Hello,

I look after equipment for a group of detergent and additive blenders. We need a semi-automatic machine that fills 1000 litre IBC totes through the top opening, and sometimes drums on pallets. Today people hold a hose, spill and misjudge the dose. We would fit out forty filling stations a year, to one design.

Pallets are 1200 x 1000 mm. A pallet truck pushes them in long way first over a flat floor, and needs 100 mm free on each side. The tote's neck is 94 mm wide inside and ends 1116 mm above the floor; its cage reaches 1166 mm, and we want 50 mm clear above that. Drum openings are 50 mm wide at about 1050 mm. Openings lie up to 250 mm off the pallet's middle, both ways. The outlet should end at least 40 mm inside.

The liquids are watery, come from an unpressurised tank beside the station, and may reach 4 bar in the line. A tote should take no more than 10 minutes, with the dose right to 0.5%. Nothing may drip on the way to or from the container.

One operator places the nozzle with no more than 50 N of effort. It must then stay put against a sideways nudge of 30 N. If air or power fails, nothing may drop, drift or run out.

The room is indoors and wet. We have 380 V three-phase, 2 kW per station, and air at 6 bar. At rest the machine must fit in 2.5 x 1.6 m under a 2.3 m pipe run, and weigh under 300 kg so that we can move it ourselves.

A stainless fabrication shop will build it. There is no money for moulds or dies, and only a small bench crew. Works cost should stay under 15,000 euros.

Regards,
Equipment manager

---

**1. What the container asks for**

A 38 mm nozzle in a 94 mm neck has 28 mm to spare on each side. No pallet truck sets a tote down that well, so the nozzle must come to the neck.

- A fixed nozzle over a positioned tote loses for that reason.
- A motorised gantry would place it, but needs posts or beams round the truck's way in and two driven axes, which the 15,000 euros won't bear.
- I choose an arm on a vertical hinge with a carriage along it, both moved by hand. Only the dive, the tip valve, the brakes and the pump are powered.

**2. A base that the pallet drives into**

The tote stands on the floor, inside a U of 60 x 60 x 4 box tube. The feet leave 1280 mm between them, so a 1000 mm pallet has 140 mm on each side.

A weighing platform would give the dose directly. It would have to carry over a tonne, put a step in the truck's way and add mass, so a flow meter counts the dose instead.

The column stands 146 mm to one side of the base's middle, because the nozzle hangs that far in front of the arm. With the arm straight, the nozzle is over the tote's centre.

**3. Reach and height**

- The rails are 960 long. Less a 200 mm carriage and two 10 mm buffers, 740 mm of travel remain. The nozzle works from 465 to 1191 mm from the hinge.
- The farthest opening, 250 mm off both ways, lies at 1118 mm. The largest swing needed is about 26°, and the stops stand at ±52°.
- The dive is 200 mm. Its outlet ends 1131 mm up at the arm's highest setting and 991 mm at its lowest.

The container type seldom changes, so a lifting column isn't worth its price. The hinge plate is clamped to the posts by sixteen M8 bolts and can be set 140 mm lower. At 5 N·m each bolt pulls about 5/(0.2 x 0.008) = 3.1 kN. With 0.15 friction on the posts' front faces alone, that holds about 7.5 kN, against well under 1 kN of weight. With the bolts loose, the arm would drop. Two M12 jack screws on the posts are therefore first wound up under the plate's lower edge, and carry it to its new height.

**4. An arm that carries its load far out**

I estimate 22 kg for the arm, 16 kg for the carriage with hose and liquid, and 8 kg for the pendant. With the carriage right out, the hinge sees about 22 x 9.81 x 0.76 + 16 x 9.81 x 1.18 + 8 x 9.81 x 1.65 = 480 N·m.

- A single 60 mm beam with its bearings 60 mm apart would load them with 8 kN, above the 7.8 kN static rating of a 6205.
- Two 40 x 40 x 4 chords with knuckles 300 mm apart bring this down to 1.6 kN, shared by two bearings in each hub.
- The chords bend most at the inner upright. Each carries about half of the 42 kg beyond it, 206 N, over half of the 1.26 m bay: 206 N x 0.63 m over about 5900 mm³ is 22 MPa.

One profile rail lies on top of the upper chord, the other on the front of the lower one. Welding pulls the arm out of true, so both rail seats are milled 1 mm deep afterwards. That leaves 3 mm of wall for the M4 threads.

**5. Holding still after a free push**

A notched latch would hold only at its notches. Two air cylinders instead press rubber-lined shoes on opposite faces of a 6 mm half-round plate, so their forces cancel.

- Bore 32 gives 450 N each. At 0.6 friction and 130 mm from the hinge, that is 2 x 450 x 0.6 x 0.13 = 70 N·m. It holds 59 N at the farthest nozzle position, and 39 N at the grip, some 1.8 m from the hinge.
- Brakes 79 mm from the hinge would give 43 N·m, and 24 N at the grip would already move the arm. The half-round plate therefore reaches 210 mm out from the hinge plate.
- Bore 25 gives 270 N, and only 23 N at the grip. It fails the 30 N nudge.
- The carriage lock needs just one bore 25 cylinder: 270 x 0.6 = 160 N along the arm. Its plunger runs in a bronze bush, which takes the side force.

**6. Dive and tip valve**

A valve above the nozzle would leave some 190 mm of full tube, about 0.18 litres, to drip. The valve therefore sits at the very tip: a conical plug with an O-ring, pulled up into a seat of the same cone.

- At 4 bar the liquid pushes the plug open with 0.4 x 693 mm² = 277 N. A bore 32 cylinder pulls with 0.6 x 691 = 415 N. Bore 25 with its 10 mm rod would pull only 247 N and leak.
- The dive cylinder is also bore 32. Up, on 2.5 bar, it gives 0.25 x 691 = 173 N against about 70 N of slide. Down, on 1 bar, it presses with about 150 N including the weight, which also limits the force on a hand. It can still crush a finger against the neck, so the dive must need both hands, on two held buttons.
- Piloted check valves hold the slide without air. A 0.3 litre reservoir keeps the tip shut and the brakes on while its air lasts.

**7. Moving and counting the liquid**

The tank has no pressure, so the pump is self-priming: 8 m³/h at 25 m. That is 545 W of hydraulic power from a 1.5 kW motor, and 7.5 minutes for 1000 litres. An inverter slows it for the last litres.

The magnetic meter stands upright with the flow going up, so it stays full. It has 199 mm of straight 32 mm bore on each side, about six diameters.

**8. Materials and making, at forty a year**

Wetted metal is stainless 316. The FKM seals and EPDM hoses still have to be checked against each liquid, which the buyer must name. The frame is 304, which a wet room needs, while 316 throughout would only add cost. The cabinet's backplate stays dry and is galvanised steel. Nothing needs a die or mould.

- Frame and arm: box tube, sawn and TIG welded. Mitred corners, butt joints and plates close the tube ends.
- Plates, brackets and enclosures: laser-cut, then bent, drilled or tapped.
- Hubs, pins, valve pieces and plunger: turned. Hub seats are bored after welding.
- Nozzle: hygienic tube, welded with argon inside.
- Bought: bearings, rails, cylinders, air units, pump, meter, hoses, clamps, energy chain and all electrics.

**9. Hoses and cables**

The 25 mm bore product hose arches over the hinge. The carriage's air tubes and sensor lead enter the arm's tray and reach the carriage through an energy chain. Only 24 V goes out on the arm.

**10. Assembly and service**

1. Weld the base, column, meter stand and shelves; screw in the feet and the jack screws.
2. Clamp the hinge plate to the posts.
3. Weld the arm, bore the hubs and mill the rail seats. Fit bearings, pins, rails and brakes on the bench, then hang it.
4. Fit carriage, lock, handle, dive rails and slide.
5. Build and leak-test the nozzle on the bench, then slide it into the deck from the front.
6. Hang the cabinet on the column, wire the backplate outside it and fit it through the door opening. Mount the air units and the pendant.
7. Fit pump, meter, hoses and cables; bolt the feet to the floor; set the height; calibrate with weighed water.

For service, two screws and the hose clamp release the nozzle once its air tubes and switch lead are free. The reservoir is bled first.

**11. Check against the brief**

- Forty a year without moulds or dies: met, as every made part is cut, bent, turned or welded. That is nearly one a week; the small bench crew's hours for it have to be worked out.
- Truck clearance 100 mm: met, 140 mm.
- 50 mm above the cage: met, 66 mm with the arm set 80 mm down.
- Outlet 40 mm inside: met, 65 mm in the tote and 59 mm in a drum.
- Openings 94 and 50 mm wide: met with a 38 mm nozzle alone. In a drum it leaves 12 mm for the level probe and some play; that fit is to be checked.
- Openings 250 mm off the middle: met, with 1118 mm of the 1191 mm reach and 26° of the 52° swing.
- Ten minutes a tote: 7.5 by the pump's rating; to be tested.
- Dose to 0.5%: to be tested.
- No drips, at up to 4 bar: force margin 415 to 277 N; to be tested.
- Effort under 50 N: estimated at 40 N; to be tested.
- Nudge of 30 N: 59 N at the nozzle and 39 N at the grip with dry rubber; wet shoes to be tested. They need a friction of 30 x 1.8/(2 x 450 x 0.13) = 0.46; below that, the brakes must get a splash cover or a larger bore.
- Air or power failure: provided for at first; to be tested. Once the reservoir has leaked empty, springs open the swing brakes and the carriage lock, and the arm could drift. How long it holds has to be worked out, or the brakes and the lock changed to ones that springs apply.
- Size: met, about 2.20 x 1.44 x 2.02 m of the 2.5 x 1.6 x 2.3 m allowed.
- Mass under 300 kg: estimated at 225 kg; to be weighed.
- 380 V and 6 bar: met. A 230 V power supply would need a neutral, which the brief doesn't name, so the 24 V comes from one made for 380 V between two phases. It shares the pump's three-pole 10 A breaker. 2 kW: to be measured.
- Indoor, wet: the frame is stainless, the doors are sealed, and the 380 V cabinet has no fan or vents to let in damp air, but the pump's motor is painted iron; to be tested. I estimate 100 W of heat in the cabinet. Its 1.2 m² of door, back and sides, at 4.5 W per m² and kelvin for bare stainless sheet, make it 100/(1.2 x 4.5) = 19 K warmer than the room. The inverter is one made for 50 °C, so the room may reach 31 °C; to be measured.
- 15,000 euros: not costed, which must be done before release. Hand-moved axes, 304 frames and bought drives serve it.

Weak spots:

- Standing free, the machine tips backward at an estimated 230 N on the grip, with the arm at its stop. Each foot therefore has a lug for an M10 floor anchor, beyond the leg's end, where a drill reaches it. At 500 N the two front feet then hold (500 - 230) x 1.5 / 1.34 = 300 N between them. The anchors are to come with the machine, but aren't in the model yet. They are undone for each move, and the arm mustn't be used until they are tight again.
- Nothing senses the tote or an overfill. A nozzle that misses the neck lands on the bottle before its "down" switch, but a part-filled tote goes unnoticed. A sensor must find the container before the tip opens, and a level probe, slim enough for a drum's opening, must end the fill. Until then the guard against such a spill is missed. Which kinds work with foam and plastic, and where they sit beside the nozzle, has to be worked out.
- One press of the start button sends the nozzle down, so the guard for the operator's hands is missed too. Where the two held buttons sit, and how the dive stops when one is let go although its valve latches, has to be worked out. These buttons, the sensor and the probe aren't in the model that follows, and hold up its release.
- The brake stems have no guide. At full friction, 270 N at 68 mm puts about 135 MPa into the cylinder's tapped 12 mm rod. The screwed joint in front of it sees 270 N at 58 mm, 15.7 N·m, and relies on its preload, as the stem's thread relief is only 6 mm across. Keeping it shut takes 15.7 N·m/2.1 mm = 7.5 kN, or 264 MPa in the relief, and 304 yields at about 210 MPa. Each shoe therefore needs a guide that takes the side force, as the lock's bush does, before release. Joint and rod bearing then need a life test.
- I estimate that the 1700 mm product hose has only some 23 mm to spare at full reach and swing; to be tested. Its length must first be worked out with its bends, and increased if it pulls tight.

design.py (build123d, millimetres) builds the pieces and their assembly, and ends with product, the parts list, where each made piece names the folder of its shop programs. Its other words: bodies: what moves as one, the first standing still; joins: how the copies of a body hold; joints: a tree, each at 0 in the pose drawn; stops: copies that meet at the end of a range; cables: drawn only; order: each copy with the way it comes from, and how far; show: about six seconds of the product at work; bends: pressed aside as the other moves; yearly: how many are made in a year; spec: the ratings, loads, sizes and flows of such a product; drives: what moves each axis; tools: tool points with their payload; tolerances: datums, sizes and fits that matter, by piece. Part 1 of 5:

FILE: design.py
"""IBC liquid filling machine: swing arm, hand carriage, diving nozzle with tip valve, pump and flow meter."""

import math
from collections import namedtuple
from contextlib import contextmanager

from build123d import *

# The swing axis is z through the origin; the arm points to -x.

X, Y, Z = Vector(1, 0, 0), Vector(0, 1, 0), Vector(0, 0, 1)
SIDES = (-1, 1)
CLEAR = {4: 4.5, 5: 5.5, 6: 6.6, 8: 9}  # clearance holes
PITCH = {4: 0.7, 5: 0.8, 6: 1, 8: 1.25, 10: 1.25, 12: 1.75, 14: 1.5, 16: 2, 22: 1.5}  # M10, M14 and M22 are fine threads
PORT_THREAD, PORT_PITCH = 9.73, 0.907  # G1/8

# Compact cylinders ISO 21287: the screws' square and size; the rod, its thread, and its shoulder before the body; the port's thread and height
Compact = namedtuple("Compact", "bore width length holes screw rod thread reach port port_z")
BRAKE_CYL = Compact(32, 47, 54, 32.5, 5, 12, 8, 7, PORT_THREAD, 8)
LOCK_CYL = Compact(25, 40, 49, 26, 4, 10, 6, 6, 5, 6)
COMPACT_STROKE, COMPACT_SINK = 10, 3.5

# Base and column
WALL, TUBE_R = 4, 5  # all box tube
TUBE, SLIM = 60, 40
NOZZLE_Y = -146  # base and tote are centred on the nozzle
BASE_FRONT, BASE_REAR, BASE_W, BASE_TOP = -1270, 130, 1420, 160
FOOT_PLATE_Z, FOOT_PLATE_T, FOOT_D, FOOT_PAD, FOOT_THREAD = 68, 20, 80, 11, 16
FOOT_LUG = (65, 36, 11)  # for a floor anchor M10: its reach, width and hole
COLUMN_W, COLUMN_TOP = 300, 1910
BRACE_RUN = 260
CABINET_X, CABINET_Z = 230, 660
PAD_T = 8  # tapped plugs in the stubs
AIR_STRIP, AIR_SCREWS, SERVICE_Z, RESERVOIR_Z = (COLUMN_W - 2 * TUBE, 30, 4), 160, 850, 1010  # air units between the posts
BASE_Z = BASE_TOP - TUBE / 2
POST_FACE, POST_X, POST_Y = BASE_REAR - TUBE, BASE_REAR - TUBE / 2, (COLUMN_W - TUBE) / 2
LEG_YS = [NOZZLE_Y + s * (BASE_W - TUBE) / 2 for s in SIDES]
FOOT_XS = (BASE_FRONT + TUBE / 2, POST_X)
TIE_ZS = (CABINET_Z + TUBE / 2, COLUMN_TOP - TUBE / 2)

# Meter stand, pump shelf and metering line
PIPE_X, PIPE_Y = 230, -505
STAND_W, STAND_Z, STAND_TOP = 156, 680, 1280
SHELF_T, SHELF_REACH, SHELF_CHEEK = 3, 272, (66, 18)
PUMP_SHELF, PUMP_SHELF_Y, PUMP_SHELF_TOP = (200, 288, 70), -436, 165
PUMP_PLATE, PUMP_PLATE_SCREWS = (196, 284, 3), (164, 250)
PUMP_AT = Vector(PIPE_X, -460, 271)
PUMP_FEET = [(s * 72, 50) for s in SIDES]
PUMP_FOOT_T, PUMP_OUTLET_Z, PUMP_INLET = 8, 380, (0, -160, 57)
G1, G1_L, PUMP_TAIL_HEX = 33.25, 14, (36, 8)  # pipe thread ISO 228 in the pump's outlet
PIPE_D, PIPE_WALL = 35, 1.5  # DIN 11850 DN32
FERRULE_D, FERRULE_L, FERRULE_RIM, GASKET_GAP = 50.5, 21.5, 2.85, 1.6  # DIN 32676
BEAD_D, BEAD_GROOVE = 43.5, (2.5, 1.6)  # DIN 32676: the ring groove in each clamp face, wide and deep
METER_Z, METER_L, METER_FLANGE_D, METER_FLANGE_T, METER_PCD = 981, 60, 100, 5, 84
METER_RUN = 230  # from the meter's middle to each clamp
COLLAR_D, COLLAR_T, COLLAR_PCD = 84, 8, 70
HOSE_D, HOSE_BORE, BARB_L, TAIL_NECK, CUFF_L = 35, 25, 40, 29, 45
RISER_TOP, NIPPLE_NECK = 1330, 14
METER_PIPE_L = METER_RUN - METER_L / 2 - GASKET_GAP / 2 - FERRULE_L
RISER_Z = METER_Z + METER_RUN + GASKET_GAP / 2 + FERRULE_L
TAIL_Z = METER_Z - METER_RUN - GASKET_GAP / 2

# Hinge
ARM_Z, KNUCKLE_GAP, SWING = 1520, 300, 52  # the swing's last 8 degrees are on rubber
PLATE_T, PLATE_W, PLATE_H = 8, 344, 464
HEIGHT, TOTE_DROP, HEIGHT_STOP = 140, 80, (30, 10)  # the plate can be clamped that much lower; its setting for this tote; length and side of its stops
JACK_BLOCK, JACK_SCREW = (22, 24, 20), (12, 160, 18, 7.5)  # they carry the plate while its bolts are loose; the screw's thread and length, its head's flats and height
JACK_Z = ARM_Z - PLATE_H / 2 - HEIGHT - 2 - JACK_SCREW[3]  # wound down, the heads stay below the plate's lowest setting
BOLT_YS = [s * (POST_Y + k * 38) for s in SIDES for k in SIDES]
BOLT_ROW, BOLT_PAIR, CLAMP_BAR_H = 200, 42, 64
GUIDE_SLEEVE = (15, 3, TUBE - 1)  # tubes on four inner bolts guide the plate between the posts and meet the stops; shorter than the post that is clamped
LUG_T, LUG_R, LUG_INNER, LUG_LEG, LUG_SCREW = 6, 9, 24, 72, (18, 58)
LUG_HOLE = 10  # wide, so that the lugs line up on their pins before they are tightened
HUB_D, HUB_H, HUB_LIP = 70, 42, 46
BEARING = (25, 52, 15)  # 6205
CIRCLIP_T, CIRCLIP_GROOVE = 2, (55, 2.15)  # DIN 472 52 x 2
PIN_HEAD, PIN_FLATS, PIN_FLATS_L, PIN_THREAD, PIN_PROUD = (30, 20), 24, 12, 14, 16
SPACER_D = 33
SECTOR_R, SECTOR_T, GUSSET_Y, GUSSET = 210, 6, 120, (80, 67)
EAR_T, BUFFER_Y, SWING_BUFFER, SWING_CUP = 10, 55, (28, 20), (34, 12)  # swing stops
PLATE_FACE = POST_FACE - PLATE_T
KNUCKLE_ZS = [ARM_Z + s * KNUCKLE_GAP / 2 for s in SIDES]

# Arm
ARM_TIP, UPRIGHT_X, CHORD_END = -1530, -250, -27
RAIL_X, RAIL_L, RAIL_PITCH, RAIL_W, RAIL_H, RAIL_SINK = -812, 960, 60, 15, 12.5, 5.3  # low profile rail, size 15
RAIL_SEAT_W, RAIL_SEAT = 16, 1  # a flat groove under each rail, milled when the arm is welded and straightened
BLOCK_H, BLOCK_W, BLOCK_L, BLOCK_HOLES, BLOCK_TAP = 24, 34, 57, 26, 6
STOP_T, STOP_FOOT, STOP_H, STOP_W, STOP_SCREWS = 5, 40, 41, 30, (18, 32)
STOP_BUFFER = (12, 10)
BRAKE_X, BRAKE_PLATE, BRAKE_SCREW, BRAKE_GAP = -130, (80, 48, 5), 32, 3
BRAKE_SHOE, STEM_AF, STEM_NECK = (32, 15), 14, 4
BRAKE_PAD_D, LOCK_PAD_D, LINING_T, LINING_SUNK = 28, 13, 4, 2  # rubber linings, bonded into their recesses
TRAY_XS, TRAY_W, TRAY_H, TRAY_T, TRAY_HOLE = (-1272, -123), 100, 28, 2, (90, 21, 30)
TIE_HOLE, TIE_PITCH, TIE_COUNT = 4, 120, 9  # for cable ties, along the tray's outer wall
SUPPORT_XS, SUPPORT_T = (-1270, -200), 4
BEAM_L, BEAM_CAP_T = 322, 3
ARM_CLIP_X = -1400  # holds the pendant cable
CORNER_X = ARM_TIP + SLIM / 2
LOWER_Z, UPPER_Z = KNUCKLE_ZS
ARM_TOP = UPPER_Z + SLIM / 2
TRAY_Y, TRAY_Z = SLIM / 2 + 2 + TRAY_W / 2, UPPER_Z - SLIM / 2
RAIL_SCREW_XS = [RAIL_X + (k - (RAIL_L // RAIL_PITCH - 1) / 2) * RAIL_PITCH for k in range(RAIL_L // RAIL_PITCH)]
STEM_L = (KNUCKLE_GAP - SLIM - SECTOR_T) / 2 - BRAKE_PLATE[2] - BRAKE_CYL.length - BRAKE_CYL.reach - BRAKE_SHOE[1] - LINING_T + LINING_SUNK - BRAKE_GAP

# Carriage
HEAD_X = -795
CARRIAGE_W, CARRIAGE_T, BLOCK_X = 200, 10, 68
SLOT_W, SLOT_BOTTOM = 48, 1398
LOCK_X, LOCK_BUSH = 80, (16, 22, 25)  # the bush guides the lock's plunger
HANDLE_XS, HANDLE_H, HANDLE_LIP, HANDLE_T, HANDLE_SCREWS = (-565, -63), 54, 20, 4, (-80, 20)
HANDLE_PAD = (34, 34, 8)  # spreads the screws' pull in the channel
HANDLE_DOWEL, HANDLE_DOWEL_GAP = (8, 14), 26  # two dowels under the pad take the handle's moment
GRIP_L, GRIP_H, GRIP_W, GRIP_HOLES, GRIP_PLATE_T = 158, 42, 26, 132, 4
DIVE_Y, DIVE, LIFT = -68, 200, 25  # strokes of the dive and of the tip valve
DIVE_RAIL_X, DIVE_RAIL_L, DIVE_RAIL_Z = 40, 280, 1492
CYL_W, CYL_CAP, CYL_BODY, CYL_HOLES, CYL_COLLAR, CYL_WH, CYL_THREAD = 47, 28, 94, 32.5, 30, 26, 22  # ISO 15552, bore 32
CHAIN_Y, CHAIN_W, CHAIN_H, CHAIN_PITCH, CHAIN_R = 80, 66, 26, 33, 38
CHAIN_BRACKET, CHAIN_LINKS, CHAIN_BEND = 36, (7, 6), (32, 82)  # straight links below and above; slopes of the links in the bend
CHAIN_BEND_X, CHAIN_LEAD = -586, 12
CHAIN_ENDS = [CHAIN_BEND_X + lead - CHAIN_BRACKET - links * CHAIN_PITCH for lead, links in zip((CHAIN_LEAD, 0), CHAIN_LINKS)]  # fixed, moving
CARRIAGE_BACK = RAIL_SEAT - SLIM / 2 - BLOCK_H
CARRIAGE_FACE = CARRIAGE_BACK - CARRIAGE_T
CARRIAGE_Z, TOP_PLATE_Z = LOWER_Z - SLIM / 2, ARM_TOP - RAIL_SEAT + BLOCK_H
CARRIAGE_TOP = TOP_PLATE_Z + CARRIAGE_T
PLUNGER_L = -SLIM / 2 - BRAKE_GAP - LINING_T + LINING_SUNK - CARRIAGE_FACE - LOCK_CYL.reach
TOP_SCREW_XS = [s * BLOCK_X + k * BLOCK_HOLES / 2 for s in SIDES for k in SIDES]
DIVE_SCREW_ZS = [DIVE_RAIL_Z + k * RAIL_PITCH for k in range(-2, 3)]
TRAVEL = [RAIL_X - HEAD_X + s * (RAIL_L / 2 - STOP_BUFFER[1] - CARRIAGE_W / 2) for s in SIDES]
CHAIN_Z = TRAY_Z + TRAY_T + CHAIN_H / 2

# Slide and nozzle
SLIDE_W, SLIDE_T, SLIDE_Z, SLIDE_BLOCK_Z = 130, 4, 1570, 1602
DECK_Z, DECK_T, DECK_FRONT, DECK_SLOT = 1637, 6, -182, 46
NOZZLE_D, SEAT_Z, SEAT_L, SEAT_BORE = 38, 1331, 20, 28
PORT_D, PORT_Z, PORT_CLAMP_X = 29, 1522, 80  # DIN 11850 DN25
HEAD_Z, HEAD_SPIGOT = 1604, 34
FLANGE, FLANGE_SCREW_X = (126, 64, 8), 52
POST_L, POST_D, POST_WALL, POST_GRID = 59, 10, 2, (64, 36)
CYL_PLATE = (76, 54, 6)
ROD_D, ROD_END = 10, 11  # valve rod
SEAL, BUSH_L, HEAD_FLOOR = (10, 18, 5), 12.5, 3  # rod seal and guide, with 0.5 of room under the gland
GLAND_THREAD, GLAND_L, GLAND_AF, GLAND_HEAD, GLAND_BORE = 22, 26, 27, 4, 16
SEAT_MOUTH, CONE_SLOPE, CONE_TOP = 34, 2, 22  # seat and plug are one cone, 1 in 2 a side
PLUG_RING, RING_Z, RING_ROOT, RING_MOUTH = (27, 2.5), 2.65, 27.2, (2, 3.8)  # O-ring; its groove's mouth, from and to, is narrower than its cord
RING_LEAD, RING_LEAD_ANGLE, RING_LEAD_R = 1.2, 20, 0.3  # the O-ring's lead-in, ISO 3601-2: length, angle, radius of its edges
PLUG_PILOT, PLUG_FLATS, ROD_FLATS = (20, 1.5), 36, (8, 4, 10)  # the rod's flats: across, from its shoulder, long
VALVE_COUPLER = (13, 31)  # across flats, length
JAM_NUT, SETTING = 5, 2  # each coupler can be set 2 up or down on its cylinder's rod, and is locked by a thin nut
SLIDE_BACK = CARRIAGE_FACE - BLOCK_H
DECK_TOP = DECK_Z + DECK_T
FLANGE_TOP = DECK_TOP + FLANGE[2]
VALVE_CYL_Z = FLANGE_TOP + POST_L + CYL_PLATE[2]
COUPLER_DROP = CYL_WH + SETTING + JAM_NUT  # from a cylinder's face to its coupler
DIVE_COUPLER = (17, CARRIAGE_TOP - COUPLER_DROP - DECK_TOP)
NOZZLE_TUBE_L = HEAD_Z - GASKET_GAP - FERRULE_L - SEAT_Z - SEAT_L
PORT_END = PORT_CLAMP_X - GASKET_GAP / 2 - FERRULE_L
ROD_L = VALVE_CYL_Z - COUPLER_DROP - VALVE_COUPLER[1] - SEAT_Z - CONE_TOP  # between its shoulders

# Cabinet and pendant: x is the depth from the back, y the width, z the height
SHEET, LIP, RIM, DOOR_T, DOOR_D, DOOR_INSET = 1.5, 20, 13.5, 2, 20, 3  # thicknesses
CABINET, PENDANT = (180, COLUMN_W, COLUMN_TOP - CABINET_Z), (64, 360, 292)
DOOR_FACE = DOOR_D + 1  # beyond the box
CABINET_HINGES, PENDANT_HINGES = (149, 625, 1101), (66, 226)
HINGE_PIVOT, LEAF_SCREW, BLOCK_SCREW = (5, 6), (-12, 20), (9, 8)
HINGE_STRIP = (1000, 14, 8)  # backs the hinges inside the cabinet door's flange
LOCK_Y, LOCK_ZS = 100, (123, 1127)
ISOLATOR_AT, BUTTON_HOLE, KEY_NOTCH = (90, 799), 22.3, (3.2, 24.1)  # IEC 60947-5-1: the notch's width, and the size over it
LATCH_HOLE, LATCH_FLATS = 22.5, 20.1  # the cut-out for quarter-turn latches
BACKPLATE, BACKPLATE_Z, STANDOFF_L, STANDOFF_TAP = (250, 930, 4), 615, 10, 8
STANDOFF_GRID = (220, 900)
DIN_ZS, DIN_Y, DIN_L, DIN_SCREWS = (660, 900), -15, 180, 160
PENDANT_FUSE_Y = -100.5  # on the upper mounting rail
TERMINAL_AT, SIGNALS_AT, INVERTER_AT, VALVES_AT, DUCT_AT = (-60, 260), (-86, 1025), (-60, 450), (22, 1020), (100, 570)
UNIT_SCREWS = {TERMINAL_AT: (80, 0), SIGNALS_AT: (60, 0), INVERTER_AT: (50, 200), VALVES_AT: (124, 0), DUCT_AT: (0, 640)}
ENTRY_AT, ENTRY_PITCH, ENTRY_WINDOW, ENTRY_SCREWS = (44, 1130), 12, (40, 40), 56
INLET_Z, POWER_Y, MOTOR_Y, METER_Y, DUMP_Y, AIR_Y, HOLD_Y, EXHAUST_Y = 100, -55, -15, -110, 15, 45, 73, 101
EARTH_AT, DOOR_EARTH_AT, BODY_EARTH_AT = (-100, 200), (-100, 200), (70, 200)
CLIP_X, CLIP_Z, CLIP_RISE = 130, 320, 50  # clips for the door's earth wire
CORD_CLAMP_AT, CORD_CLAMP_SCREWS, CORD_D = (POWER_Y, 195), 24, 7
CLINCH_HOLE = {4: 5.4, 5: 6.4}
PENDANT_TILT, PENDANT_Y, PENDANT_DROP = 30, 167, 20
BRACKET_T, BRACKET_W, BRACKET_L, BRACKET_TOE = 4, 280, 275, 11
PENDANT_SCREWS = [(s * 70, z) for s in SIDES for z in (70, 200)]
PENDANT_SOCKET, SOCKET_WINDOW, COVER_SCREWS = (104, 72), 24, [(147, z) for z in (45, 220)]
BLANK_HOLE, BLANKS = 6, (330, 262)
PANEL, PANEL_Z, PANEL_CUT, PANEL_STUDS = (225, 160, 14), 180, (192, 138), (206, 100)  # 7 inch touch panel
BUTTON_Z, BUTTON_PITCH, BUTTON_BEZEL, BUTTON_COLLAR, PENDANT_GRIP_X = 60, 70, 30, 40, 38
STRIP_AT, STRIP_SCREWS, STRIP_POLES, STRIP_PITCH = (0, 130), 90, 14, 5.2

# Tote
TOTE, PALLET_H, BOTTLE, BOTTLE_WALL = (1200, 1000), 142, (1130, 930), 6
BOTTLE_TOP, HUMP_TOP, HUMP_L, NECK_D, NECK_TOP = 1064, 1110, 278, 104, 1116
RING_ZS, BAR, BAR_PITCH, TAP_Z = (150, 340, 531, 720, 909, 1154), 14, 183, 205
CROSS_BAR_XS, CROSS_BAR_W = (-218, 202), 16


def at(origin, z=Z, x=None):
    """A place whose z points along z."""
    z = Vector(z)
    return Plane(origin, x_dir=x or (X if abs(z.X) < 0.5 else Y), z_dir=z).location


def grid(a, b):
    """The corners of a rectangle about the origin; two points if a side is 0."""
    return sorted({(s * a / 2, k * b / 2) for s in SIDES for k in SIDES})


def circle_of(pcd):
    """Four holes at 45 degrees on a pitch circle."""
    return grid(pcd / math.sqrt(2), pcd / math.sqrt(2))


def rod(d, length, *starts, along=Z, mode=Mode.ADD):
    """Adds a cylinder at each start to the part that is being built."""
    with Locations(*[at(p, along) for p in starts]):
        Cylinder(d / 2, length, align=(Align.CENTER, Align.CENTER, Align.MIN), mode=mode)


def hole(d, depth, *starts, along=Z):
    rod(d, depth, *starts, along=along, mode=Mode.SUBTRACT)


def block(xs, ys, zs, mode=Mode.ADD):
    """Adds a box between the given limits to the part that is being built."""
    with Locations((min(xs), min(ys), min(zs))):
        Box(*(abs(b - a) for a, b in (xs, ys, zs)), align=Align.MIN, mode=mode)


def about(size, middle=0):
    return (middle - size / 2, middle + size / 2)


def turned(outline):
    """A body of revolution about z from its half section (r, z)."""
    with BuildPart() as part:
        with BuildSketch(Plane.XZ):
            Polygon(*outline, align=None)
        revolve(axis=Axis.Z)
    return part.part


def plate(length, width, t, radius, *holes):
    """A flat plate on z = 0 with round corners; holes are (d, places)."""
    with BuildPart() as part:
        with BuildSketch():
            RectangleRounded(length, width, radius) if radius else Rectangle(length, width)
            for d, places in holes:
                with Locations(*places):
                    Circle(d / 2, mode=Mode.SUBTRACT)
        extrude(amount=t)
    return part.part


def gusset(length, height, t, nib=6):
    """A triangle in x and y with its square corner at the origin and its tips cut back."""
    with BuildPart() as part:
        with BuildSketch():
            Polygon((0, 0), (length, 0), (length, nib), (nib, height), (0, height), align=None)
        extrude(amount=t)
    return part.part


def box_tube(w, h, length, start=0, end=0):
    """Box tube along x, w wide and h high; the end cuts lean about y by start and end degrees."""
    a, b = (math.tan(math.radians(angle)) * h / 2 for angle in (start, end))
    with BuildPart() as tube:
        with BuildSketch(Plane.YZ.offset(-h)):
            RectangleRounded(w, h, TUBE_R)
            RectangleRounded(w - 2 * WALL, h - 2 * WALL, TUBE_R - WALL, mode=Mode.SUBTRACT)
        extrude(amount=length + 2 * h)
        with BuildSketch(Plane.XZ):
            Polygon((-2 * a, -h), (length - 2 * b, -h), (length + 2 * b, h), (2 * a, h), align=None)
        extrude(amount=w, both=True, mode=Mode.INTERSECT)
    return tube.part


def round_tube(d, bore, length):
    with BuildPart() as tube:
        with BuildSketch():
            Circle(d / 2)
            Circle(bore / 2, mode=Mode.SUBTRACT)
        extrude(amount=length)
    return tube.part


def bent(plane, middle, t, width, radius=None):
    """Sheet bent along a middle line in the plane, and drawn width along the plane's normal."""
    radius = radius or (t if t <= 3 else 1.25 * t)
    points = [Vector(p) for p in middle]
    ways = [(b - a).normalized() for a, b in zip(points, points[1:])]
    lefts = [Z.cross(w) for w in ways]
    out = [lefts[0], *((a + b) / (1 + a.dot(b)) for a, b in zip(lefts, lefts[1:])), lefts[-1]]
    left, right = ([p + o * (s * t / 2) for p, o in zip(points, out)] for s in (1, -1))
    with BuildPart() as part:
        with BuildSketch(plane) as section:
            Polygon(*[(p.X, p.Y) for p in right + left[::-1]], align=None)
            for k in range(1, len(points) - 1):
                inner, outer = (left[k], right[k]) if ways[k - 1].cross(ways[k]).Z > 0 else (right[k], left[k])
                fillet(section.vertices().sort_by_distance(outer)[0], radius + t)
                fillet(section.vertices().sort_by_distance(inner)[0], radius)
        extrude(amount=width, dir=plane.z_dir)
    return part.part


def stud_end(d, shoulder, length):
    """Half section of a threaded end with its relief, from its tip to a shoulder of that diameter on z = 0."""
    root, relief = d / 2 - 0.8 * PITCH[d], 2 * PITCH[d]
    return [(0, -length), (root, -length), (d / 2, 0.8 * PITCH[d] - length), (d / 2, -relief), (root, -relief), (root, 0), (shoulder / 2 - 0.5, 0), (shoulder / 2, 0.5)]


def pan(length, width, depth, t):
    """Sheet with its floor on z = 0 and four flanges bent up."""
    # The corners are welded and ground, and are drawn as they come off the brake
    h, zone = t / 2, 2 * t
    with BuildPart() as part:
        for plane, span, run in ((Plane.XZ, length, width), (Plane.YZ, width, length)):
            u = [(h - span / 2, depth), (h - span / 2, h), (span / 2 - h, h), (span / 2 - h, depth)]
            add(bent(plane.offset(zone - run / 2), u, t, run - 2 * zone))
        for s in SIDES:  # the flanges reach on into the corners
            block((s * length / 2, s * (length / 2 - t)), about(width - 2 * t - 0.4), (zone, depth))
            block(about(length - 2 * t - 0.4), (s * width / 2, s * (width / 2 - t)), (zone, depth))
    return part.part


# ---------------------------------------------------------------- Base and column

# width, height, length along the middle, lean of the first and of the second cut
TUBES = {
    "Leg": (TUBE, TUBE, BASE_REAR - BASE_FRONT - TUBE, -45, 45),
    "Leg stub": (TUBE, TUBE, BASE_Z - FOOT_PLATE_Z - FOOT_PLATE_T, -45, 0),
    "Cross member": (TUBE, TUBE, BASE_W - 2 * TUBE, 0, 0),
    "Post": (TUBE, TUBE, TIE_ZS[1] - BASE_TOP, 0, 45),
    "Top stub": (TUBE, TUBE, CABINET_X - POST_X, -45, 0),
    "Bottom stub": (TUBE, TUBE, CABINET_X - BASE_REAR, 0, 0),
    "Tie": (TUBE, TUBE, COLUMN_W - 2 * TUBE, 0, 0),
    "Brace": (TUBE, SLIM, BRACE_RUN * math.sqrt(2) - SLIM, -45, 45),
    "Stand arm": (TUBE, SLIM, -COLUMN_W / 2 - PIPE_Y + (STAND_W - SLIM) / 2, 0, 45),
    "Outer stand post": (TUBE, SLIM, STAND_TOP - STAND_Z - SLIM / 2, -45, 0),
    "Inner stand post": (TUBE, SLIM, STAND_TOP - STAND_Z - SLIM, 0, 0),
    "Upper chord": (SLIM, SLIM, CHORD_END - CORNER_X, -45, 0),
    "Lower chord": (SLIM, SLIM, CHORD_END - CORNER_X, 45, 0),
    "Tip upright": (SLIM, SLIM, KNUCKLE_GAP, -45, 45),
    "Inner upright": (SLIM, SLIM, KNUCKLE_GAP - SLIM, 0, 0),
    "Pendant beam": (SLIM, SLIM, BEAM_L, 0, 0),
}


def make_leg():
    return box_tube(*TUBES["Leg"])


def make_leg_stub():
    return box_tube(*TUBES["Leg stub"])


def make_cross_member():
    return box_tube(*TUBES["Cross member"])


def make_post():
    return box_tube(*TUBES["Post"])


def make_top_stub():
    return box_tube(*TUBES["Top stub"])


def make_bottom_stub():
    return box_tube(*TUBES["Bottom stub"])


def make_tie():
    return box_tube(*TUBES["Tie"])


def make_brace():
    return box_tube(*TUBES["Brace"])


def make_stand_arm():
    return box_tube(*TUBES["Stand arm"])


def make_outer_stand_post():
    return box_tube(*TUBES["Outer stand post"])


def make_inner_stand_post():
    return box_tube(*TUBES["Inner stand post"])


def make_foot_plate():
    return plate(TUBE, TUBE, FOOT_PLATE_T, TUBE_R, (FOOT_THREAD, [(0, 0)]))


def make_cabinet_pad():
    size = TUBE - 2 * WALL - 0.2
    return plate(size, size, PAD_T, 2, (8, [(0, 0)]))


def make_height_stop():
    length, side = HEIGHT_STOP
    return plate(length, side, side, 0)


def make_jack_block():
    return plate(*JACK_BLOCK, 0, (JACK_SCREW[0], [(0, 0)]))


def make_air_strip():
    return plate(*AIR_STRIP, 0, (4, grid(AIR_SCREWS, 0)))


def make_stand_shelf():
    """On the pipe's axis, its underside on z = 0; two tapered cheeks are bent down."""
    t, near, root, tip = SHELF_T, POST_FACE - PIPE_X, BASE_REAR - PIPE_X, SHELF_REACH - PIPE_X
    deep, shallow = SHELF_CHEEK
    y = (STAND_W - t) / 2
    with BuildPart() as shelf:
        add(bent(Plane.YZ.offset(root + t), [(-y, -deep), (-y, t / 2), (y, t / 2), (y, -deep)], t, tip - root - t))
        with BuildSketch(Plane.XZ):
            Polygon((root, -deep - t), (tip, -deep - t), (tip, -shallow), (root + t, t - deep), (root, t - deep), align=None)
        extrude(amount=STAND_W, both=True, mode=Mode.SUBTRACT)
        block((near, root), about(STAND_W), (0, t))
        block((root, root + t), about(STAND_W - 6 * t), (0, t))  # between the bend reliefs
        for s in SIDES:  # the cheeks reach on to the posts, and are welded to them
            block((root, root + t), about(t, s * y), (t - deep, -3 * t))
        hole(FERRULE_D + 2.5, t, (0, 0, 0))
        hole(CLINCH_HOLE[5], t, *circle_of(COLLAR_PCD))
    return shelf.part


PUMP_PLATE_HOLES = [(x, PUMP_AT.Y + y - PUMP_SHELF_Y) for x, y in PUMP_FEET]


def make_pump_shelf():
    """Drawn upside down, about the middle of its top."""
    length, width, depth = PUMP_SHELF
    with BuildPart() as shelf:
        add(pan(*PUMP_SHELF, SHELF_T))
        for s in SIDES:  # the side flanges reach on to the cross member, and are welded to it
            block((-length / 2, 0), (s * width / 2, s * (width / 2 - SHELF_T)), (2 * SHELF_T, depth))
        hole(20, SHELF_T, *[(x, -y) for x, y in PUMP_PLATE_HOLES])  # room for the pump's nuts
        hole(CLINCH_HOLE[5], SHELF_T, *grid(*PUMP_PLATE_SCREWS))
    return shelf.part


def make_pump_plate():
    return plate(*PUMP_PLATE, 4, (CLEAR[8], PUMP_PLATE_HOLES), (CLEAR[5], grid(*PUMP_PLATE_SCREWS)))


# ---------------------------------------------------------------- Hinge and swing brake

BOLTS = [(y, s * BOLT_ROW + k * BOLT_PAIR / 2) for s in SIDES for k in SIDES for y in BOLT_YS]
LUG_SCREWS = [(y, z - ARM_Z + dz) for z in KNUCKLE_ZS for y, dz in grid(2 * LUG_SCREW[0], 2 * LUG_SCREW[1])]
BUFFERS = [(s * BUFFER_Y, z - ARM_Z) for z in KNUCKLE_ZS for s in SIDES]


def make_hinge_plate():
    return plate(PLATE_W, PLATE_H, PLATE_T, 5, (CLEAR[8], BOLTS), (8, LUG_SCREWS + BUFFERS))


def make_clamp_bar():
    return plate(PLATE_W, CLAMP_BAR_H, PLATE_T, 5, (8, [(y, s * BOLT_PAIR / 2) for y in BOLT_YS for s in SIDES]))


def make_guide_sleeve():
    d, wall, length = GUIDE_SLEEVE
    return round_tube(d, d - 2 * wall, length)


def make_brake_sector():
    with BuildPart() as sector:
        with BuildSketch():
            Circle(SECTOR_R)
            Rectangle(SECTOR_R, 2 * SECTOR_R, align=(Align.MIN, Align.CENTER), mode=Mode.SUBTRACT)
            Rectangle(2 * SECTOR_R, PLATE_W - 4, mode=Mode.INTERSECT)  # no wider than the hinge plate
        extrude(amount=SECTOR_T)
    return sector.part


def make_sector_gusset():
    return gusset(*GUSSET, SECTOR_T)


def lug(eye):
    """About the middle of its knuckle."""
    x, z = PLATE_FACE - LUG_T / 2, LUG_INNER + LUG_T / 2
    with BuildPart() as part:
        add(bent(Plane.XZ.offset(-HUB_D / 2), [(0, z), (x, z), (x, LUG_LEG)], LUG_T, HUB_D, LUG_R))
        rod(HUB_D, LUG_T, (0, 0, LUG_INNER))
        hole(eye, LUG_T, (0, 0, LUG_INNER))
        hole(LUG_HOLE, LUG_T, *[(PLATE_FACE, s * LUG_SCREW[0], LUG_SCREW[1]) for s in SIDES], along=-X)
    return part.part


def make_top_lug():
    return lug(PIN_THREAD)


def make_bottom_lug():
    return lug(BEARING[0])


PIN_SHANK = 2 * LUG_INNER + LUG_T - 1  # stops short of the top lug, so that the pin clamps the inner rings
PIN_L = 2 * (LUG_INNER + LUG_T) + PIN_PROUD
PIN_D = BEARING[0] - 0.02


def make_hinge_pin():
    """The head bears on z = 0."""
    head, r, m = PIN_HEAD[0] / 2, PIN_D / 2, PIN_THREAD / 2
    with BuildPart() as pin:
        add(turned([(0, -PIN_HEAD[1]), (head - 1, -PIN_HEAD[1]), (head, 1 - PIN_HEAD[1]), (head, 0), (r, 0), (r, PIN_SHANK - 4), (r - 1, PIN_SHANK - 3),
                    (m - 1.2, PIN_SHANK - 3), (m - 1.2, PIN_SHANK), (m, PIN_SHANK), (m, PIN_L - 1.2), (m - 1.2, PIN_L), (0, PIN_L)]))
        for s in SIDES:
            block(about(2 * head), (s * PIN_FLATS / 2, s * head), (-PIN_HEAD[1], PIN_FLATS_L - PIN_HEAD[1]), Mode.SUBTRACT)
    return pin.part


def make_bearing_spacer():
    r, bore, length = SPACER_D / 2, BEARING[0] / 2 + 0.1, LUG_INNER - BEARING[2]
    return turned([(bore, 0), (r, 0), (r, length - 0.5), (r - 0.5, length), (bore + 0.5, length), (bore, length - 0.5)])


def make_hub():
    """About its middle; the bearings go in from -z, against the shoulder."""
    r, seat, h, b = HUB_D / 2, BEARING[1] / 2, HUB_H / 2, BEARING[2]
    groove, wide = CIRCLIP_GROOVE[0] / 2, CIRCLIP_GROOVE[1]
    return turned([(seat + 1, -h), (r - 0.5, -h), (r, 0.5 - h), (r, h), (HUB_LIP / 2, h), (HUB_LIP / 2, b), (seat, b), (seat, -b), (groove, -b),
                   (groove, -b - wide), (seat, -b - wide), (seat, 1 - h)])


def make_stop_ear():
    """Drawn as it stands on the cup of its stop, about the hub's axis."""
    x, tip = PLATE_FACE - SWING_CUP[1], BUFFER_Y + SWING_CUP[0] / 2
    with BuildPart() as ear:
        with BuildSketch() as outline:
            Polygon((x, 2 * BUFFER_Y - tip), (x, tip), (x - 12, tip), (4, 32), (30, 12), align=None)
            fillet(outline.vertices().group_by(Axis.Y)[-1].sort_by(Axis.X)[0], 8)
            Circle(HUB_D / 2, mode=Mode.SUBTRACT)
        extrude(amount=EAR_T / 2, both=True)
    return ear.part


def make_brake_plate():
    return plate(*BRAKE_PLATE, 3, (CLEAR[5], grid(2 * BRAKE_SCREW, 0)), (BRAKE_CYL.screw, grid(BRAKE_CYL.holes, BRAKE_CYL.holes)))


def make_brake_stem():
    """Hexagon bar with an M8 end for the cylinder's rod and one for the shoe; a shoulder is z = 0."""
    end = stud_end(BRAKE_CYL.thread, BRAKE_CYL.rod, ROD_END)
    with BuildPart() as stem:
        add(turned(end + [(r, STEM_L - z) for r, z in end[::-1]]))
        hexagon(STEM_AF, STEM_NECK, STEM_L - STEM_NECK)
    return stem.part


LINING_PLAY = 0.2  # in its recess, for the glue


def make_brake_shoe():
    """The stem bears on z = 0."""
    r, h, recess, m = BRAKE_SHOE[0] / 2, BRAKE_SHOE[1], (BRAKE_PAD_D + LINING_PLAY) / 2, BRAKE_CYL.thread / 2
    return turned([(m, 0), (r, 0), (r, h - 0.5), (r - 0.5, h), (recess, h), (recess, h - LINING_SUNK), (m, h - LINING_SUNK)])


def lining(d):
    with BuildPart() as disc:
        rod(d, LINING_T, (0, 0, 0))
    return disc.part


def make_brake_pad():
    return lining(BRAKE_PAD_D)


# ---------------------------------------------------------------- Arm

STOP_XS = [RAIL_X + s * (RAIL_L / 2 + x) for s in SIDES for x in STOP_SCREWS]
BRAKE_XS = [BRAKE_X + s * BRAKE_SCREW for s in SIDES]
RAIL_SEAT_L, RAIL_SEAT_SHIFT = RAIL_L + RAIL_SEAT_W + 2, (RAIL_SEAT_W - RAIL_W) / 2  # the rail lies against one flank of its groove
RAIL_SEATS = {"Upper chord": Plane((RAIL_X - CORNER_X, 0, SLIM / 2 - RAIL_SEAT), X, Z), "Lower chord": Plane((RAIL_X - CORNER_X, RAIL_SEAT - SLIM / 2, 0), X, -Y)}


def chord(name):
    """From the corner at the tip; the far end is coped to the hub."""
    seat = RAIL_SEATS[name]
    with BuildPart() as part:
        add(box_tube(*TUBES[name]))
        hole(HUB_D, SLIM, (-CORNER_X, 0, -SLIM / 2))
        with BuildSketch(seat) as groove:
            with Locations((0, RAIL_SEAT_SHIFT)):
                SlotOverall(RAIL_SEAT_L, RAIL_SEAT_W)
        extrude(groove.sketch, amount=RAIL_SEAT, mode=Mode.SUBTRACT)
        hole(4, WALL - RAIL_SEAT, *[seat.origin + X * (x - RAIL_X) for x in RAIL_SCREW_XS], along=-seat.z_dir)
    return part.part


def make_upper_chord():
    with BuildPart() as part:
        add(chord("Upper chord"))
        hole(4, WALL, *[(x - CORNER_X, 0, SLIM / 2) for x in STOP_XS], along=-Z)
        hole(5, WALL, *[(x - CORNER_X, 0, -SLIM / 2) for x in BRAKE_XS])
    return part.part


def make_lower_chord():
    with BuildPart() as part:
        add(chord("Lower chord"))
        hole(5, WALL, *[(x - CORNER_X, 0, SLIM / 2) for x in BRAKE_XS], along=-Z)
    return part.part


def make_tip_upright():
    return box_tube(*TUBES["Tip upright"])


def make_inner_upright():
    return box_tube(*TUBES["Inner upright"])


def make_pendant_beam():
    return box_tube(*TUBES["Pendant beam"])


def make_beam_cap():
    return plate(SLIM, SLIM, BEAM_CAP_T, TUBE_R)


STOP_BUFFER_Z = TOP_PLATE_Z + CARRIAGE_T / 2 - ARM_TOP


def make_rail_stop():
    """Its face is x = 0, its foot points away from the rail."""
    h = STOP_T / 2
    with BuildPart() as stop:
        add(bent(Plane.XZ.offset(-STOP_W / 2), [(STOP_FOOT, h), (h, h), (h, STOP_H)], STOP_T, STOP_W))
        hole(CLEAR[4], STOP_T, *[(x, 0, 0) for x in STOP_SCREWS])
        hole(4, STOP_T, (0, 0, STOP_BUFFER_Z), along=X)
    return stop.part


CHAIN_SCREWS = grid(0, 44)
CHAIN_FOOT = 12  # from the chain's end to its screws


def make_tray():
    y, h = (TRAY_W - TRAY_T) / 2, TRAY_T / 2
    with BuildPart() as tray:
        add(bent(Plane.YZ, [(-y, TRAY_H), (-y, h), (y, h), (y, TRAY_H)], TRAY_T, TRAY_XS[1] - TRAY_XS[0]))
        hole(CLEAR[4], TRAY_T, *[(CHAIN_ENDS[0] + CHAIN_FOOT - TRAY_XS[0], CHAIN_Y - TRAY_Y + y, 0) for _, y in CHAIN_SCREWS])
        middle = (TRAY_XS[1] - TRAY_XS[0]) / 2
        hole(TIE_HOLE, TRAY_T, *[(middle + (k - TIE_COUNT // 2) * TIE_PITCH, TRAY_W / 2, TRAY_H - 10) for k in range(TIE_COUNT)], along=-Y)
    return tray.part


def make_tray_end():
    y, z, d = TRAY_HOLE[0] - TRAY_Y, TRAY_HOLE[1], TRAY_HOLE[2]
    with BuildPart() as end:
        with BuildSketch():
            Rectangle(TRAY_W, TRAY_H, align=(Align.CENTER, Align.MIN))
            with Locations((y, z)):
                Circle(z - 1)
                Circle(d / 2, mode=Mode.SUBTRACT)
        extrude(amount=TRAY_T)
    return end.part


SUPPORT_L = TRAY_Y + (TRAY_W + SLIM) / 2


def make_tray_support():
    return plate(SLIM, SUPPORT_L, SUPPORT_T, 3)


# The pendant hangs on the bracket's slope: its x points to the operator, its z up the slope.
TILT = math.radians(PENDANT_TILT)
SLOPE_UP, SLOPE_OUT = Vector(math.sin(TILT), 0, math.cos(TILT)), Vector(-math.cos(TILT), 0, math.sin(TILT))
BRACKET_AT = Vector(ARM_TIP - BRACKET_TOE, PENDANT_Y, ARM_TOP + BRACKET_T)
ON_BRACKET = at(-SLOPE_UP * (PENDANT_DROP + PENDANT[2]), SLOPE_UP, SLOPE_OUT)


def make_pendant_bracket():
    """About the corner where its two outer faces meet."""
    h = BRACKET_T / 2
    knee = Vector(h * math.tan(math.radians(90 - PENDANT_TILT) / 2), 0, -h)
    toe = -SLOPE_UP * BRACKET_L - SLOPE_OUT * h
    on_slope = lambda y, z: (ON_BRACKET * Pos(0, y, z)).position
    with BuildPart() as bracket:
        add(bent(Plane.XZ.offset(-BRACKET_W / 2), [(BRACKET_TOE + SLIM - TUBE_R, -h), (knee.X, knee.Z), (toe.X, toe.Z)], BRACKET_T, BRACKET_W))
        hole(CLEAR[5], BRACKET_T, *[on_slope(*p) for p in PENDANT_SCREWS], along=-SLOPE_OUT)
        hole(SOCKET_WINDOW, BRACKET_T, on_slope(*PENDANT_SOCKET), along=-SLOPE_OUT)
    return bracket.part


# ---------------------------------------------------------------- Carriage

BLOCK_SCREWS = [(s * BLOCK_X + x, y) for s in SIDES for x, y in grid(BLOCK_HOLES, BLOCK_HOLES)]
HANDLE_HOLES = [(HANDLE_SCREWS[0] + x, z) for x, z in grid(HANDLE_SCREWS[1], HANDLE_SCREWS[1])]
HANDLE_DOWELS = [(HANDLE_SCREWS[0], z) for _, z in grid(0, HANDLE_DOWEL_GAP)]
EDGE_TAP = 12


def make_carriage_plate():
    """Its back on z = 0; y is the height above its lower edge."""
    height = TOP_PLATE_Z - CARRIAGE_Z
    lock = (LOCK_X, UPPER_Z - CARRIAGE_Z)
    with BuildPart() as part:
        with BuildSketch() as outline:
            Rectangle(CARRIAGE_W, height, align=(Align.CENTER, Align.MIN))
            fillet(outline.vertices().group_by(Axis.Y)[0], 6)
            with Locations((0, height)):
                SlotOverall(2 * (TOP_PLATE_Z - SLOT_BOTTOM), SLOT_W, rotation=90, mode=Mode.SUBTRACT)
        extrude(amount=CARRIAGE_T)
        hole(CLEAR[4], CARRIAGE_T, *[(x, LOWER_Z - CARRIAGE_Z + z) for x, z in BLOCK_SCREWS])
        hole(4, CARRIAGE_T, *[(s * DIVE_RAIL_X, z - CARRIAGE_Z) for s in SIDES for z in DIVE_SCREW_ZS])
        hole(LOCK_CYL.screw, CARRIAGE_T, *[(lock[0] + x, lock[1] + z) for x, z in grid(LOCK_CYL.holes, LOCK_CYL.holes)])
        hole(LOCK_BUSH[1], CARRIAGE_T, lock)
        hole(6, CARRIAGE_T, *[(x, ARM_Z - CARRIAGE_Z + z) for x, z in HANDLE_HOLES])
        hole(HANDLE_DOWEL[0], CARRIAGE_T, *[(x, ARM_Z - CARRIAGE_Z + z) for x, z in HANDLE_DOWELS])
        edge = [(x, height, CARRIAGE_T / 2) for x in TOP_SCREW_XS]
        hole(5, EDGE_TAP, *edge, along=-Y)
        hole(4.2, EDGE_TAP + 3, *edge, along=-Y)
    return part.part


PLUNGER_D, PLUNGER_STUD, TOMMY_HOLE = LOCK_BUSH[0] - 0.04, 10, 4


def make_lock_plunger():
    """The cylinder's rod bears on z = 0; a pin through the cross hole tightens it."""
    r, recess, floor = PLUNGER_D / 2, (LOCK_PAD_D + LINING_PLAY) / 2, PLUNGER_L - LINING_SUNK
    with BuildPart() as plunger:
        add(turned([*stud_end(LOCK_CYL.thread, PLUNGER_D, PLUNGER_STUD), (r, PLUNGER_L - 0.5), (r - 0.5, PLUNGER_L), (recess, PLUNGER_L), (recess, floor), (0, floor)]))
        hole(TOMMY_HOLE, 2 * r, (0, -r, PLUNGER_L / 2), along=Y)
    return plunger.part


def make_lock_pad():
    return lining(LOCK_PAD_D)


SENSOR_BOX_Y, SENSOR_BOX_SCREWS = 18, 40
CHAIN_TONGUE = CHAIN_ENDS[1] + CHAIN_FOOT - HEAD_X


def make_top_plate():
    with BuildPart() as part:
        with BuildSketch() as outline:
            with Locations((0, CARRIAGE_FACE)):
                Rectangle(CARRIAGE_W, SLIM / 2 - CARRIAGE_FACE, align=(Align.CENTER, Align.MIN))
            with Locations((0, DIVE_Y - 27)):  # tongues for the cylinder and the sensor box
                Rectangle(56, CHAIN_Y - CHAIN_W / 2 - 2 - DIVE_Y + 27, align=(Align.CENTER, Align.MIN))
            with Locations((CHAIN_TONGUE, SLIM / 2)):  # and for the chain, whose bend comes up to its edge
                Rectangle(56 + 2 * CHAIN_TONGUE, CHAIN_Y + (CHAIN_W - SLIM) / 2, align=(Align.CENTER, Align.MIN))
            fillet(outline.vertices(), 4)
        extrude(amount=CARRIAGE_T)
        hole(CLEAR[4], CARRIAGE_T, *BLOCK_SCREWS)
        hole(CLEAR[5], CARRIAGE_T, *[(x, CARRIAGE_FACE + CARRIAGE_T / 2) for x in TOP_SCREW_XS])
        hole(CYL_COLLAR + 0.4, CARRIAGE_T, (0, DIVE_Y))
        hole(CLEAR[6], CARRIAGE_T, *[(x, DIVE_Y + y) for x, y in grid(CYL_HOLES, CYL_HOLES)])
        hole(4, CARRIAGE_T, *[(CHAIN_TONGUE, CHAIN_Y + y) for _, y in CHAIN_SCREWS], *[(0, SENSOR_BOX_Y + y) for _, y in grid(0, SENSOR_BOX_SCREWS)])
    return part.part


def make_handle_bar():
    """A channel with its back on z = 0, x from the carriage's middle."""
    y, h = (HANDLE_H - HANDLE_T) / 2, HANDLE_T / 2
    with BuildPart() as bar:
        add(bent(Plane.YZ.offset(HANDLE_XS[0]), [(-y, HANDLE_LIP), (-y, h), (y, h), (y, HANDLE_LIP)], HANDLE_T, HANDLE_XS[1] - HANDLE_XS[0]))
        hole(CLEAR[6], HANDLE_T, *HANDLE_HOLES)
        hole(HANDLE_DOWEL[0], HANDLE_T, *HANDLE_DOWELS)
    return bar.part


def make_handle_pad():
    return plate(*HANDLE_PAD, 3, (CLEAR[6], grid(HANDLE_SCREWS[1], HANDLE_SCREWS[1])))


def make_grip_plate():
    return plate(GRIP_L, GRIP_W + 4, GRIP_PLATE_T, 4, (CLEAR[6], grid(GRIP_HOLES, 0)))


SLIDE_H = DECK_Z - SLIDE_Z
SLIDE_SCREWS = [(s * DIVE_RAIL_X + x, z) for s in SIDES for x, z in grid(BLOCK_HOLES, BLOCK_HOLES)]


def make_slide_back():
    return plate(SLIDE_W, SLIDE_H, SLIDE_T, 1, (CLEAR[4], [(x, z + SLIDE_BLOCK_Z - SLIDE_Z - SLIDE_H / 2) for x, z in SLIDE_SCREWS]))


def make_slide_gusset():
    return gusset(SLIDE_BACK - SLIDE_T - DECK_FRONT - 8, SLIDE_H, SLIDE_T)

def make_slide_deck():
    """The nozzle slides into the slot at the front; the tongue at the back takes the dive rod."""
    with BuildPart() as deck:
        with BuildSketch() as outline:
            with Locations((0, DECK_FRONT)):
                Rectangle(SLIDE_W, SLIDE_BACK - DECK_FRONT, align=(Align.CENTER, Align.MIN))
                SlotOverall(2 * (NOZZLE_Y - DECK_FRONT) + DECK_SLOT, DECK_SLOT, rotation=90, mode=Mode.SUBTRACT)
            fillet(outline.vertices().group_by(Axis.Y)[0], 5)
            with Locations((0, DIVE_Y - 10)):
                SlotOverall(50, 30, rotation=90)
        extrude(amount=DECK_T)
        hole(CLEAR[8], DECK_T, (0, DIVE_Y))
        hole(6, DECK_T, *[(s * FLANGE_SCREW_X, NOZZLE_Y) for s in SIDES])
    return deck.part


COUPLER_TAP, COUPLER_M8 = CYL_THREAD - JAM_NUT + 1, ROD_END + 4


def coupler(af, length):
    """Hexagon bar: M10 x 1.25 from the top for a cylinder's rod, M8 from z = 0."""
    with BuildPart() as part:
        with BuildSketch():
            RegularPolygon(af / 2, 6, major_radius=False)
        extrude(amount=length)
        hole(6.8, length, (0, 0, 0))
        hole(8, COUPLER_M8, (0, 0, 0))
        hole(8.75, COUPLER_TAP + 2, (0, 0, length), along=-Z)
        hole(10, COUPLER_TAP, (0, 0, length), along=-Z)
    return part.part


def make_dive_coupler():
    return coupler(*DIVE_COUPLER)


def make_valve_coupler():
    return coupler(*VALVE_COUPLER)


# ---------------------------------------------------------------- Nozzle and metering line

PORT_BORE = PORT_D - 2 * PIPE_WALL
PORT_START = 11  # sawn here, then coped


def make_nozzle_tube():
    with BuildPart() as tube:
        add(round_tube(NOZZLE_D, NOZZLE_D - 2 * PIPE_WALL, NOZZLE_TUBE_L))
        hole(PORT_BORE, NOZZLE_D, (0, 0, PORT_Z - SEAT_Z - SEAT_L), along=X)
    return tube.part


def make_nozzle_port():
    """Along x from the nozzle's axis."""
    with BuildPart() as port:
        rod(PORT_D, PORT_END - PORT_START, (PORT_START, 0, 0), along=X)
        hole(PORT_BORE, PORT_END, (0, 0, 0), along=X)
        Cylinder(NOZZLE_D / 2, 2 * PORT_D, mode=Mode.SUBTRACT)
    return port.part


def cone_r(z):
    """The radius of the valve's cone at a height above the seat's mouth."""
    return SEAT_MOUTH / 2 - z / CONE_SLOPE


THROAT_Z, SEAT_FUNNEL = CONE_SLOPE * (SEAT_MOUTH - SEAT_BORE) / 2, 6


def make_nozzle_seat():
    """The funnel drains the tube, and keeps the weld's heat from the cone."""
    r, bore = NOZZLE_D / 2, SEAT_BORE / 2
    return turned([(cone_r(0), 0), (r - 0.5, 0), (r, 0.5), (r, SEAT_L), (r - PIPE_WALL, SEAT_L), (bore, SEAT_L - SEAT_FUNNEL), (bore, THROAT_Z)])


PLUG_TIP, PLUG_RIM, PLUG_TAP, ROD_TIP = 19, 8, 12.5, 10.5  # all below the seat's mouth


def make_nozzle_plug():
    """Its cone shuts on the seat and guides the jet at every lift; the lip round its dished top holds the O-ring from below."""
    r, lip, pilot, floor = NOZZLE_D / 2, cone_r(RING_MOUTH[0]), PLUG_PILOT[0] / 2, -PLUG_PILOT[1]
    with BuildPart() as plug:
        add(turned([(0, -PLUG_TIP), (1, -PLUG_TIP), (r, -PLUG_RIM), (r, CONE_SLOPE * (cone_r(0) - r)), (lip, RING_MOUTH[0]), (lip - 0.2, RING_MOUTH[0]), (RING_ROOT / 2 + 1, 0),
                    (pilot + 0.3, 0), (pilot, -0.3), (pilot, floor), (4, floor), (4, -PLUG_TAP), (3.4, -PLUG_TAP), (3.4, -PLUG_TAP - 2.5), (0, -PLUG_TAP - 2.5)]))
        for s in SIDES:
            block(about(NOZZLE_D), (s * PLUG_FLATS / 2, s * r), (-PLUG_TIP, 0), Mode.SUBTRACT)
    return plug.part


CONE_PILOT, CONE_BORE = (PLUG_PILOT[0] - 0.04, PLUG_PILOT[1] - 0.3), 8.2
RING_ENTRY = RING_ROOT - 2 * RING_LEAD * math.tan(math.radians(RING_LEAD_ANGLE))  # the lead-in's small end, under the O-ring's bore


def make_plug_cone():
    """The rod's shoulder clamps it on to the plug, at z = 0; its flange holds the O-ring from above, and stays 0.1 off the seat.
    It enters the ring by a lead-in with both edges rounded."""
    pilot, root, bore, flange = CONE_PILOT[0] / 2, RING_ROOT / 2, CONE_BORE / 2, RING_MOUTH[1]
    lead_in = [(RING_ENTRY / 2, 0), (root, RING_LEAD)]
    with BuildPart() as cone:
        with BuildSketch(Plane.XZ) as section:
            Polygon((bore, -CONE_PILOT[1]), (pilot, -CONE_PILOT[1]), (pilot, 0), *lead_in, (root, flange), (cone_r(flange) - 0.1, flange), (cone_r(CONE_TOP) - 0.1, CONE_TOP),
                    (bore, CONE_TOP), align=None)
            fillet([section.vertices().sort_by_distance(corner)[0] for corner in lead_in], RING_LEAD_R)
        revolve(axis=Axis.Z)
    return cone.part


ROD_SHANK, ROD_THREAD = CONE_TOP + ROD_TIP, 13  # through the cone, and into the plug


def make_valve_rod():
    """Both ends are M8; the lower shoulder is z = 0. The flats stay below the seal."""
    r, (across, start, length) = ROD_D / 2, ROD_FLATS
    with BuildPart() as part:
        add(turned([(0, -ROD_SHANK), (3, -ROD_SHANK), (4, 1 - ROD_SHANK), (4, 0), (r, 0), *[(x, ROD_L - z) for x, z in stud_end(8, ROD_D, ROD_END)[::-1]]]))
        for s in SIDES:
            block(about(ROD_D), (s * across / 2, s * r), (start, start + length), Mode.SUBTRACT)
    return part.part


HEAD_L = FLANGE_TOP - HEAD_Z
HEAD_TAP = GLAND_L + 2


def bead_ring(wide, reach):
    """A ring on the gasket's circle with round edges, reaching that far to each side of z = 0."""
    with BuildPart() as ring:
        with BuildSketch(Plane.XZ):
            with Locations((BEAD_D / 2, 0)):
                SlotOverall(2 * reach, wide, rotation=90)
        revolve(axis=Axis.Z)
    return ring.part


def clamp_flange(outline):
    """A turned piece with a DIN 32676 clamp face on z = 0."""
    with BuildPart() as part:
        add(turned(outline))
        add(bead_ring(*BEAD_GROOVE), mode=Mode.SUBTRACT)
    return part.part


def make_nozzle_head():
    """Seal, bush and gland go in from the top."""
    r, seat, m = NOZZLE_D / 2, SEAL[1] / 2, GLAND_THREAD / 2
    shoulder, tapped = HEAD_L - FLANGE[2], HEAD_L - HEAD_TAP
    return clamp_flange([(ROD_D / 2 + 0.25, 0), (FERRULE_D / 2, 0), (FERRULE_D / 2, FERRULE_RIM), (r, ferrule_back(NOZZLE_D)), (r, shoulder), (HEAD_SPIGOT / 2, shoulder),
                         (HEAD_SPIGOT / 2, HEAD_L - 0.5), (HEAD_SPIGOT / 2 - 0.5, HEAD_L), (m, HEAD_L), (m, tapped), (m - 0.75, tapped), (m - 0.75, tapped - 3), (seat + 0.5, tapped - 3),
                         (seat, tapped - 4.5), (seat, HEAD_FLOOR), (ROD_D / 2 + 0.25, HEAD_FLOOR)])


def ferrule_back(d):
    """Where the 20 degree back of a clamp flange meets the diameter d."""
    return FERRULE_RIM + (FERRULE_D - d) / 2 * math.tan(math.radians(20))
